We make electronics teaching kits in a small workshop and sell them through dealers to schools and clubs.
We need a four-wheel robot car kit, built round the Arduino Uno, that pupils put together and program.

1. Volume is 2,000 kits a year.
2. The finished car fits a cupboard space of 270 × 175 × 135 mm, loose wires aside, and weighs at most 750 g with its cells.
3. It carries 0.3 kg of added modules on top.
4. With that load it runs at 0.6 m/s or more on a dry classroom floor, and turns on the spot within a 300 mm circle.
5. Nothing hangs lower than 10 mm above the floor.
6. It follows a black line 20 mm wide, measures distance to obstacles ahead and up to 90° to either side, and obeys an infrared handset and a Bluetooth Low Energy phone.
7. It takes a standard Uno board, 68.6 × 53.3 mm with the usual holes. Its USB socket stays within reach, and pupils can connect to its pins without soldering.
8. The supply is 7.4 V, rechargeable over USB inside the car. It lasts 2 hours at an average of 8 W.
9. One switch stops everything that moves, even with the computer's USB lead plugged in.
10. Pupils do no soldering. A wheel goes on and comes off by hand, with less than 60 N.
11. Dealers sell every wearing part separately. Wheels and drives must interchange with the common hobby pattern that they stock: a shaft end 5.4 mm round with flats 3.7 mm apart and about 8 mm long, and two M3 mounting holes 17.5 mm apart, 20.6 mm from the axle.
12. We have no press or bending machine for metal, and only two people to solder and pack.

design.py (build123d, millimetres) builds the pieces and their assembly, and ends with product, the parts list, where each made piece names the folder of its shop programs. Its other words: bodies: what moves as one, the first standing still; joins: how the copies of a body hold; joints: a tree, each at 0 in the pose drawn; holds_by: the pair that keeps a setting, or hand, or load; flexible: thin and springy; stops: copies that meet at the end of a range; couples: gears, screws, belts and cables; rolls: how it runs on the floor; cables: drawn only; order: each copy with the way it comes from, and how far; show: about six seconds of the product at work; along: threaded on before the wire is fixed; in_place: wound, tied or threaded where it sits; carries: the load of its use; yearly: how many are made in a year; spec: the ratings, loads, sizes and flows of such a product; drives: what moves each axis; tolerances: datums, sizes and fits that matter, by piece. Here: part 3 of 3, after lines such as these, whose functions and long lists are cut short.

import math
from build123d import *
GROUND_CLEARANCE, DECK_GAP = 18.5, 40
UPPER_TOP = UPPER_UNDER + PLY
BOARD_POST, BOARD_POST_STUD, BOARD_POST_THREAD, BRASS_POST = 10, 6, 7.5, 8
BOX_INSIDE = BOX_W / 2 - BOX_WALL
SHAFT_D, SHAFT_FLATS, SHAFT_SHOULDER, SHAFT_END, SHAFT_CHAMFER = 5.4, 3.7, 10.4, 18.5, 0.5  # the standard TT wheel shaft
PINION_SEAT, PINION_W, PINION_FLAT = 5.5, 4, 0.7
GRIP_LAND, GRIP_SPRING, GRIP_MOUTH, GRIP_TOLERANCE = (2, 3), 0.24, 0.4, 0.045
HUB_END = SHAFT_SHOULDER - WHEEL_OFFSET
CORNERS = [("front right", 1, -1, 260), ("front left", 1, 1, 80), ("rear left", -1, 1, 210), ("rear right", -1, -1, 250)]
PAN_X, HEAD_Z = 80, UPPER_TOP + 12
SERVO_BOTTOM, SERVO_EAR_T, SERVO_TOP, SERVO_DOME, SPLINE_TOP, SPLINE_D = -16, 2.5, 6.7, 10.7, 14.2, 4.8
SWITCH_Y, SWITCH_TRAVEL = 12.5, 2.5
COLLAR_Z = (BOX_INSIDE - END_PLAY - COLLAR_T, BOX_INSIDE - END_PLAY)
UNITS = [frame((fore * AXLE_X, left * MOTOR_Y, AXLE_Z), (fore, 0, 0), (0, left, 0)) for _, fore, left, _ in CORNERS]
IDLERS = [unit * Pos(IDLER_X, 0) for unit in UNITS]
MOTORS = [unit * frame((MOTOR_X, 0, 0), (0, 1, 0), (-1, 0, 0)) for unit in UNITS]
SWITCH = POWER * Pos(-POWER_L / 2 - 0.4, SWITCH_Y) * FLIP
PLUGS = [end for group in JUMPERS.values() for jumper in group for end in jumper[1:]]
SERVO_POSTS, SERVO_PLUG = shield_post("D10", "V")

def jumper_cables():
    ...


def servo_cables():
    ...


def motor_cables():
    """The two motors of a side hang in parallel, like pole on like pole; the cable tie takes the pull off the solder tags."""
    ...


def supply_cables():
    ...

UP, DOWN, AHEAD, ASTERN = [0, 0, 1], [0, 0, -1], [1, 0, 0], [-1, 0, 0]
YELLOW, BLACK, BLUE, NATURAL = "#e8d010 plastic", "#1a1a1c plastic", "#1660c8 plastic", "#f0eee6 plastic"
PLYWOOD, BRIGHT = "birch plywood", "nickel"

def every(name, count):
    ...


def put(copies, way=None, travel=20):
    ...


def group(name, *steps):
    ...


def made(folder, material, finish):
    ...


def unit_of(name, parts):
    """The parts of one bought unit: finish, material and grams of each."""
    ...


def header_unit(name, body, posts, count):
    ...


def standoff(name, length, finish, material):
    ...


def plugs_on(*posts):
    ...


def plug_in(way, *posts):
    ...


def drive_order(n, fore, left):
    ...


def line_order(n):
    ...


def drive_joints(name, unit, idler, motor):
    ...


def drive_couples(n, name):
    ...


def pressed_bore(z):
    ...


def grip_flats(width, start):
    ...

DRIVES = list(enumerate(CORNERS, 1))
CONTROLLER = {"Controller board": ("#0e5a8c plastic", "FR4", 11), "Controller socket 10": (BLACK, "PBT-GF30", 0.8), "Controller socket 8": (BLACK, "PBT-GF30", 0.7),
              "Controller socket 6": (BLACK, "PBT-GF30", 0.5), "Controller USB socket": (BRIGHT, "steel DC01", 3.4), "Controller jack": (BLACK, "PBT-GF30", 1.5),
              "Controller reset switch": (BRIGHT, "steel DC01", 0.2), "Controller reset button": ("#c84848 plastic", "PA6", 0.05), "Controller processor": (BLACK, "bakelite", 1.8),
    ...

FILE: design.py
DRIVER_MODULE = {"Driver board": ("#b01c22 plastic", "FR4", 5.5), "Bridge chip": (BLACK, "copper", 5), "Heat sink": ("black paint", "aluminium 6063-T6", 8.5),
                 "Heat sink screw": (BRIGHT, "cold-heading steel C10C", 0.6), "Driver terminal block 2": (BLUE, "PA6", 0.5), "Driver terminal clamps 2": (BRIGHT, "brass C260", 1),
                 "Driver terminal block 3": (BLUE, "PA6", 0.75), "Driver terminal clamps 3": (BRIGHT, "brass C260", 1.5), "Driver header": (BLACK, "PBT-GF30", 0.1),
                 "Driver posts": (BRIGHT, "brass C260", 0.2), "Driver link header": (BLACK, "PBT-GF30", 0.04), "Driver link posts": (BRIGHT, "brass C260", 0.08),
                 "Driver link": (BLACK, "PBT-GF30", 0.1), "Driver capacitor": ("aluminium", "aluminium 1050-H14", 0.8), "Driver regulator": (BLACK, "bakelite", 0.3),
                 "Driver diode": (BLACK, "bakelite", 0.06), "Driver lamp": ("#ff3020 plastic", "PC", 0.01)}
POWER_MODULE_NAME = "2 x 18650 power module 7.4 V 3 A with USB charger, switch, protection BMS and thermistor"
POWER_MODULE = {"Power board": ("#2a3026 plastic", "FR4", 10), "Cell cradle": (BLACK, "PP", 15), "Cell contact": (BRIGHT, "stainless spring steel 301", 0.4),
                "Power switch": (BRIGHT, "steel DC01", 1), "Power switch slider": (BLACK, "PA6", 0.2), "USB-C socket": (BRIGHT, "stainless steel 304", 0.7),
                "Micro USB socket": (BRIGHT, "stainless steel 304", 0.3), "Charger coil": ("#3a3a3c plastic", "sintered steel", 1.2), "Charger chip": (BLACK, "bakelite", 0.1),
                "Power lamp": ("#3050ff plastic", "PC", 0.01), "Power outlet": (NATURAL, "PA6", 0.4)}
RANGER_MODULE = {"Ranger board": ("#14508c plastic", "FR4", 2.8), "Ranger can": ("aluminium", "aluminium 1050-H14", 2.2), "Ranger mesh": (BLACK, "PA6", 0.05),
                 "Ranger chip": (BLACK, "bakelite", 0.15), "Ranger header": (BLACK, "PBT-GF30", 0.1), "Ranger posts": (BRIGHT, "brass C260", 0.2)}
RADIO_MODULE = {"Radio carrier": ("#1c4660 plastic", "FR4", 1.6), "Radio board": ("#3c6a34 plastic", "FR4", 0.8), "Radio chip": (BLACK, "bakelite", 0.1),
                "Radio lamp": ("#ff3020 plastic", "PC", 0.01), "Radio header": (BLACK, "PBT-GF30", 0.1), "Radio posts": (BRIGHT, "brass C260", 0.2)}
COUNTS = {"Controller socket 8": 2, "Controller capacitor": 2, "Controller small part": 3, "Controller ISP header": 2, "Controller ISP posts": 2,
          "Driver terminal block 2": 2, "Driver terminal clamps 2": 2, "Driver capacitor": 2, "Driver diode": 8, "Cell contact": 4, "Ranger can": 2, "Ranger mesh": 2, "Ranger chip": 3}


def copies_of(module):
    return [copy for part in module for copy in every(part, COUNTS.get(part, 1))]


def header_copies(size, *numbers):
    return [[f"Header {size}-{n}", f"Header posts {size}-{n}"] for n in numbers]


SHIELD_TOP_PARTS = [*[[f"Digital header-{n}", f"Digital posts-{n}"] for n in (1, 2, 3, 4)], ["Analog header-1", "Analog posts-1"],
                    *header_copies(6, 1, 2), *header_copies(4, 1, 2, 3), *header_copies(2, 1), ["Box header 14-1", "Box header posts 14-1"],
                    ["Box header 6-1", "Box header posts 6-1"], ["Shield socket-1"], ["Terminal block 2-1", "Terminal clamps 2-1"]]
SHIELD_UNDER_PARTS = header_copies(8, 1, 2) + header_copies(6, 3, 4)


def soldered(board, parts):
    """The metal of each part is soldered, and pressed into its insulator."""
    return [[part[-1], board, "solder"] for part in parts] + [[*part, "press"] for part in parts if len(part) == 2]


M3X10, M3X8, M3X6, M2X8 = ({"bought": f"ISO4762 {size}", "finish": "blackened steel"} for size in ("M3x10", "M3x8", "M3x6", "M2x8"))
M2_NUT, M3_NUT = {"bought": "ISO4032 M2"}, {"bought": "ISO4032 M3"}
BOARD_STANDOFF = {"bought": "nylon hexagon standoff M3 x 10 + 6, male and female", "finish": BLACK, "material": "PA6",
                  "threads": [{"male": True, "d": 3, "pitch": 0.5, "from": [0, 0, 0], "to": [0, 0, -BOARD_POST_STUD]},
                              {"male": False, "d": 3, "pitch": 0.5, "from": [0, 0, BOARD_POST], "to": [0, 0, BOARD_POST - BOARD_POST_THREAD]}]}
CABLE_TIE = {"bought": "cable tie 2.5 x 100", "finish": BLACK, "material": "PA6", "flexible": True}

product = {
    "name": "Four-wheel Arduino robot car kit",
    "yearly": 2000,
    "pieces": {
        **{name: made(name.lower().replace(" ", "_"), "plywood", PLYWOOD) for name in ("Lower deck", "Upper deck", "Head face", "Head floor", "Head cheek")},
        "Motor bracket": made("motor_bracket", "aluminium 6061-T6", "aluminium"),
        **{name: made(name.lower().replace(" ", "_"), "ABS", YELLOW) for name in ("Inner gearbox half", "Outer gearbox half")},
        **{name: made(name.lower().replace(" ", "_"), "acetal (POM)", NATURAL) for name in ("Motor pinion", "Crown gear", "Second gear", "Third gear", "Output gear", "Stub shaft")},
        "Motor strap": made("motor_strap", "TPU", "#c4c8c8 plastic"),
        "Rim": made("rim", "PA6-GF30", YELLOW),
        "Tyre": made("tyre", "rubber NR", "black rubber"),
        "Shield board": made("shield_board", "FR4", "#123c96 plastic"),
        "Line sensor board": made("line_sensor_board", "FR4", "#14506e plastic"),
        "Receiver board": made("receiver_board", "FR4", BLACK),

        **unit_of("130-size brushed DC motor 6 V, 14000 rpm, 1.2 A stalled, D-cut shaft",
                  {"Motor can": ("zinc steel", "steel DC01", 5.6), "Motor end cap": (BLACK, "PA6", 1.3), "Motor rotor": ("steel", "electrical steel M400-50A", 6.5),
                   "Motor magnets": ("#303032 plastic", "ferrite", 4.2), "Motor terminals": (BRIGHT, "brass C260", 0.04)}),
        **unit_of("9 g micro servo 5 V, 270 degrees, with potentiometer", {"Servo case": ("#141c46 plastic", "PC", 8.6), "Servo output": (NATURAL, "acetal (POM)", 0.4)}),
        "Servo horn": {"bought": "micro servo cross horn, 20 teeth", "finish": BLACK, "material": "PA6"},
        **unit_of("Arduino Uno R3 controller module 5 V", CONTROLLER),
        **unit_of("L298N dual H-bridge motor driver module 43 x 43, 2 A a bridge, with heat sink", DRIVER_MODULE),
        **unit_of(POWER_MODULE_NAME, POWER_MODULE),
        "Cell contact": {**unit_of(POWER_MODULE_NAME, POWER_MODULE)["Cell contact"], "flexible": True},
        **unit_of("HC-SR04 ultrasonic range sensor module 5 V", RANGER_MODULE),
        **unit_of("HM-10 Bluetooth Low Energy radio module 5 V", RADIO_MODULE),
        "Cell": {"bought": "CELL 18650", "finish": "#6cb4e6 plastic", "grams": 47},
        "Optical pair": {"bought": "TCRT5000 reflective optical sensor", "finish": BLACK, "material": "PC", "grams": 0.3},
        **unit_of("38 kHz infrared receiver in a metal shield", {"Infrared eye": (BRIGHT, "steel DC01", 0.4), "Infrared lens": (BLACK, "PC", 0.1)}),
        **unit_of("trimmer 3362P 10k", {"Trimmer": (BLUE, "PBT-GF30", 0.4), "Trimmer rotor": ("#8a94a0 plastic", "PBT-GF30", 0.02)}),
        **header_unit("pin header 3 x 4", "Digital header", "Digital posts", 12),
        **header_unit("pin header 3 x 6", "Analog header", "Analog posts", 18),
        **{k: v for n in (8, 6, 4, 2) for k, v in header_unit(f"pin header 1 x {n}", f"Header {n}", f"Header posts {n}", n).items()},
        **{k: v for n in (14, 6) for k, v in header_unit(f"box header {n} ways", f"Box header {n}", f"Box header posts {n}", n).items()},
        **{k: v for n in (4, 3) for k, v in header_unit(f"right-angle pin header 1 x {n}", f"Angle header {n}", f"Angle posts {n}", n).items()},
        **unit_of("screw terminal block 2 ways 5.08", {"Terminal block 2": (BLUE, "PA6", 0.5), "Terminal clamps 2": (BRIGHT, "brass C260", 1)}),
        "Shield socket": {"bought": "pin socket 1 x 6", "finish": BLACK, "material": "PBT-GF30"},
        "Supply link": {"bought": "shorting link 2.54", "finish": "#e6b818 plastic", "material": "PBT-GF30"},
        "Jumper plug": {"bought": "female plug of a jumper wire 2.54", "finish": BLACK, "material": "ABS"},
        "Servo plug": {"bought": "servo lead plug, 3 ways", "finish": BLACK, "material": "ABS"},
        "Battery plug": {"bought": "JST XH plug, 2 ways", "finish": NATURAL, "material": "PA6"},
        "Motor cable tie": CABLE_TIE, "Radio cable tie": CABLE_TIE,

        "Deck standoff": standoff("nylon hexagon standoff M3 x 40, female both ends", DECK_GAP, BLACK, "PA6"),
        "Controller standoff": BOARD_STANDOFF, "Driver standoff": BOARD_STANDOFF,
        "Power standoff": standoff("brass hexagon standoff M3 x 8, female both ends", BRASS_POST, "brass", "brass C360"),
        **dict.fromkeys(("Lower deck screw", "Upper deck screw", "Line sensor screw"), M3X10),
        **dict.fromkeys(("Bracket screw", "Controller screw", "Driver screw"), M3X8),
        # The Uno's ten-way socket leaves no room for a standard head
        "Controller corner screw": {"bought": "socket cap screw M3 x 8 with a small head of 4.5", "finish": "blackened steel", "material": "bolt steel 23MnB4",
                                    "threads": [{"male": True, "d": 3, "pitch": 0.5, "from": [0, 0, 0], "to": [0, 0, -8]}]},
        "Power foot screw": M3X6, "Power screw": {"bought": "ISO7045 M3x6"},
        **dict.fromkeys(("Motor nut", "Line sensor nut", "Controller nut", "Driver nut"), M3_NUT), "Line sensor washer": {"bought": "ISO7089 M3"},
        "Servo screw": M2X8, "Receiver screw": M2X8, "Servo nut": M2_NUT, "Receiver nut": M2_NUT,
        "Line sensor spacer": {"bought": "nylon spacer washer 3.2 x 7 x 1", "finish": NATURAL, "material": "PA6"},
        "Receiver spacer": {"bought": "nylon spacer washer 2.2 x 5 x 1", "finish": NATURAL, "material": "PA6"},
        "Motor screw": {"bought": "ISO7045 M3x30"}, "Gearbox screw": {"bought": "TAPPING 2x16"},
        "Horn screw": {"bought": "TAPPING 1.7x8"}, "Horn centre screw": {"bought": "TAPPING 2x6.5"},
        "Idler pin": {"bought": "ISO2338 2x18"}, "Axle pin": {"bought": "hardened and ground shaft 2 x 20, 60 HRC, length within 0.05", "finish": "steel", "material": "bearing steel 100Cr6"},
    },
    "bodies": {
        "chassis": ["Lower deck-1"],
        "head": ["Servo output-1", "Servo horn-1", "Horn centre screw-1", *every("Horn screw", 2), "Head floor-1", "Head face-1", *every("Head cheek", 2),
                 *copies_of(RANGER_MODULE), *plugs_on("Ranger posts-1")],
        "switch": ["Power switch slider-1"],
        **{f"{corner[0]} {body}": [f"{piece}-{n}" for piece in pieces] for n, corner in DRIVES for body, pieces in
           {"wheel": ("Output gear", "Axle pin", "Stub shaft", "Rim", "Tyre"), "third gear": ("Third gear",), "second gear": ("Second gear",),
            "crown gear": ("Crown gear",), "rotor": ("Motor rotor", "Motor pinion")}.items()},
    },
    "joins": [
        # The tyre is stretched over the rim, and the strap is stretched and hooked on its lugs
        *[[f"{a}-{n}", f"{b}-{n}", how] for n, _ in DRIVES for a, b, how in
          (("Axle pin", "Stub shaft", "press"), ("Axle pin", "Output gear", "press"), ("Motor pinion", "Motor rotor", "press"),
           ("Rim", "Output gear", "press"), ("Tyre", "Rim", "press"), ("Motor strap", "Inner gearbox half", "snap"), ("Motor strap", "Outer gearbox half", "snap"),
           ("Motor cable tie", "Motor can", "tie"))],
        # wood glue in the finger joints
        ["Head face-1", "Head floor-1", "glue"], *[[cheek, other, "glue"] for cheek in every("Head cheek", 2) for other in ("Head face-1", "Head floor-1")],
        *[[can, "Head face-1", "glue"] for can in every("Ranger can", 2)],  # a bead of hot glue behind the face, which peels off
        *soldered("Shield board-1", SHIELD_TOP_PARTS + SHIELD_UNDER_PARTS),
        *[join for n in (1, 2, 3) for join in soldered(f"Line sensor board-{n}", [[f"Angle posts 4-{n}"], [f"Trimmer-{n}"], [f"Optical pair-{n}"]])],
        *soldered("Receiver board-1", [["Angle posts 3-1"], ["Infrared eye-1"]]),
        # Sockets and plugs hold by their spring contacts and pull off by hand
        ["Header posts 8-1", "Controller socket 10-1", "press"], ["Header posts 8-2", "Controller socket 8-1", "press"],
        ["Header posts 6-3", "Controller socket 8-2", "press"], ["Header posts 6-4", "Controller socket 6-1", "press"],
        *[[f"Jumper plug-{k + 1}", posts, "press"] for k, (posts, _) in enumerate(PLUGS)],
        ["Servo plug-1", SERVO_POSTS, "press"], ["Supply link-1", "Header posts 2-1", "press"], ["Battery plug-1", "Power outlet-1", "press"],
        ["Radio cable tie-1", "Radio carrier-1", "tie"], ["Radio cable tie-1", "Lower deck-1", "tie"],
        *[[cell, "Cell cradle-1", "snap"] for cell in every("Cell", 2)],
    ],

    "joints": [
        *[joint for corner, *places in zip(CORNERS, UNITS, IDLERS, MOTORS) for joint in drive_joints(corner[0], *places)],
        {"name": "head pan", "type": "hinge", "on": "chassis", "moves": "head", "at": [PAN_X, 0, UPPER_TOP + SERVO_DOME], "axis": UP, "range": [-90, 90]},
        {"name": "power switch", "type": "slide", "on": "chassis", "moves": "switch", "at": list(SWITCH.position), "axis": [0, 1, 0], "range": [0, SWITCH_TRAVEL],
         "holds_by": ["Power switch slider-1", "Power switch-1"]},
    ],
    "stops": [{"joint": "power switch", "at": at, "between": ["Power switch slider-1", "Power switch-1"]} for at in (0, SWITCH_TRAVEL)],
    "couples": [couple for n, corner in DRIVES for couple in drive_couples(n, corner[0])],
    "drives": [
        *[{"joint": f"{corner[0]} wheel", "by": [f"Motor can-{n}", f"Motor rotor-{n}"], "rated": 0.03, "peak": 0.08, "speed": 1750} for n, corner in DRIVES],
        {"joint": "head pan", "by": ["Servo case-1", "Servo output-1"], "rated": 0.06, "peak": 0.18, "speed": 500},
    ],
    "carries": [{"on": ["Upper deck-1"], "newtons": 3}],
    "rolls": {"along": AHEAD, "wheels": [[f"{corner[0]} wheel", f"Tyre-{n}"] for n, corner in DRIVES]},
    # Rails and what hangs on them:
    #   7.4 V (8.4 V full), 3 A: two 9.5 Wh cells in series -> protection -> slide switch -> XH plug -> 22 AWG lead -> driver terminal, and on to the shield terminal.
    #     Bridge A -> right terminal -> both right motors; bridge B -> left terminal -> both left motors. A bridge drops 1.4 V and 1.15 ohm, so about 6 V reach running motors,
    #     and two stalled ones take 1.5 A of its 2 A (1.7 A on full cells). The four tyres slip at 0.04 N m and 2.8 A together; a start takes 3.1 to 3.6 A for a tenth of a second.
    #     The driver's own regulator feeds only its logic.
    #   5 V, 2 A: shield terminal -> series diode -> the shield's step-down converter -> the digital V pins. 0.2 A standing, 0.9 A with the servo stalled.
    #     The supply link and a Schottky diode pass it on to the controller and the analogue V pins, and let nothing back from the controller's USB lead.
    #     Driver ENA, IN1, IN2, IN3, IN4, ENB: D5, D4, D2, D13, D8, D6, six-wire ribbon.   Servo: D10, its own lead.
    #     Range sensor: trigger D3, echo D7, four looped wires.   Line sensors: A0 to A2, three wires each.
    #     Infrared receiver: D9, three wires.   Radio: TXD to D11, RXD from D12, four wires.
    #   The slide switch is the only stop: it cuts the motors and the servo, also with the USB lead in.
    "cables": jumper_cables() + servo_cables() + motor_cables() + supply_cables(),
    # The jumpers' plugs come on their wires, and are fed through the deck holes before the upper deck is screwed down
    "order": [
        put("Lower deck-1"),
        *[step for n, (_, fore, left, _) in DRIVES for step in drive_order(n, fore, left)],
        put(every("Driver standoff", 4), UP), put(every("Driver nut", 4), DOWN), put(copies_of(DRIVER_MODULE), UP, 30), put(every("Driver screw", 4), UP, 30),
        *plug_in(UP, "Driver posts-1"),
        *[step for n in (1, 2, 3) for step in line_order(n)],
        group("radio", put(copies_of(RADIO_MODULE)), *plug_in(AHEAD, "Radio posts-1")),
        put("@radio", UP, 30), {"put": ["Radio cable tie-1"], "in_place": "tied"},
        put(every("Deck standoff", 6), UP), put(every("Lower deck screw", 6), DOWN),
        group("receiver", put("Receiver board-1"), put(["Infrared eye-1", "Infrared lens-1"], UP), put(["Angle header 3-1", "Angle posts 3-1"], UP), *plug_in(ASTERN, "Angle posts 3-1")),
        group("upper deck", put("Upper deck-1"),
              put(["Servo case-1", "Servo output-1"], UP, 25), put(every("Servo screw", 2), UP), put(every("Servo nut", 2), DOWN),
              put(every("Receiver spacer", 2), UP), put("@receiver", UP), put(every("Receiver screw", 2), UP), put(every("Receiver nut", 2), DOWN),
              put(every("Controller standoff", 4), UP), put(every("Controller nut", 4), DOWN), put(copies_of(CONTROLLER), UP), put([*every("Controller screw", 3), "Controller corner screw-1"], UP),
              put(every("Power standoff", 4), UP), put(every("Power foot screw", 4), DOWN), put(copies_of(POWER_MODULE), UP), put(every("Power screw", 4), UP, 30),
              put("Battery plug-1", [0, 1, 0])),
        put("@upper deck", UP, 30), put(every("Upper deck screw", 6), UP),
        group("shield", put("Shield board-1"), *[put(part, UP) for part in SHIELD_TOP_PARTS], *[put(part, DOWN) for part in SHIELD_UNDER_PARTS], put("Supply link-1", UP)),
        put("@shield", UP), *plug_in(UP, *every("Digital posts", 4), "Analog posts-1"), put("Servo plug-1", UP),
        group("head", put("Head floor-1"), put("Servo horn-1", UP), put(every("Horn screw", 2), DOWN), put("Head face-1", AHEAD),
              put("Head cheek-1", [0, 1, 0]), put("Head cheek-2", [0, -1, 0])),
        put("@head", UP), put("Horn centre screw-1", UP, 40), put(copies_of(RANGER_MODULE), ASTERN, 25), *plug_in(UP, "Ranger posts-1"),
        *[step for n, (_, _, left, _) in DRIVES for step in (group(f"wheel {n}", put(f"Rim-{n}"), put(f"Tyre-{n}", [0, left, 0], 30)), put(f"@wheel {n}", [0, left, 0]))],
        put("Cell-1", UP, 25), put("Cell-2", UP, 25),
    ],
    # The wheel's jaws, the shaft's flats and the pressed bores are held closer than other moulded sizes, so that no pair is loose.
    "tolerances": {"Rim": {"features": grip_flats(SHAFT_FLATS - GRIP_SPRING, HUB_END)},
                   "Output gear": {"features": [*grip_flats(SHAFT_FLATS, SHAFT_SHOULDER), pressed_bore(BOX_INSIDE)]},
                   "Stub shaft": {"features": [pressed_bore(COLLAR_Z[0])]}, "Motor pinion": {"features": [pressed_bore(PINION_W / 2)]}},
    "show": [{"light": True, "seconds": 0.3}, {"move": {"roll": 220}, "seconds": 1.6}, {"move": {"head pan": 60}, "seconds": 0.7}, {"move": {"head pan": -60}, "seconds": 1.1},
             {"move": {"head pan": 0}, "seconds": 0.6}, {"move": {"roll": 0}, "seconds": 1.7}],
    "spec": {"grams": 670, "size": [240, 150, None], "volts": 7.4, "watts": 8, "run_hours": 2},
}
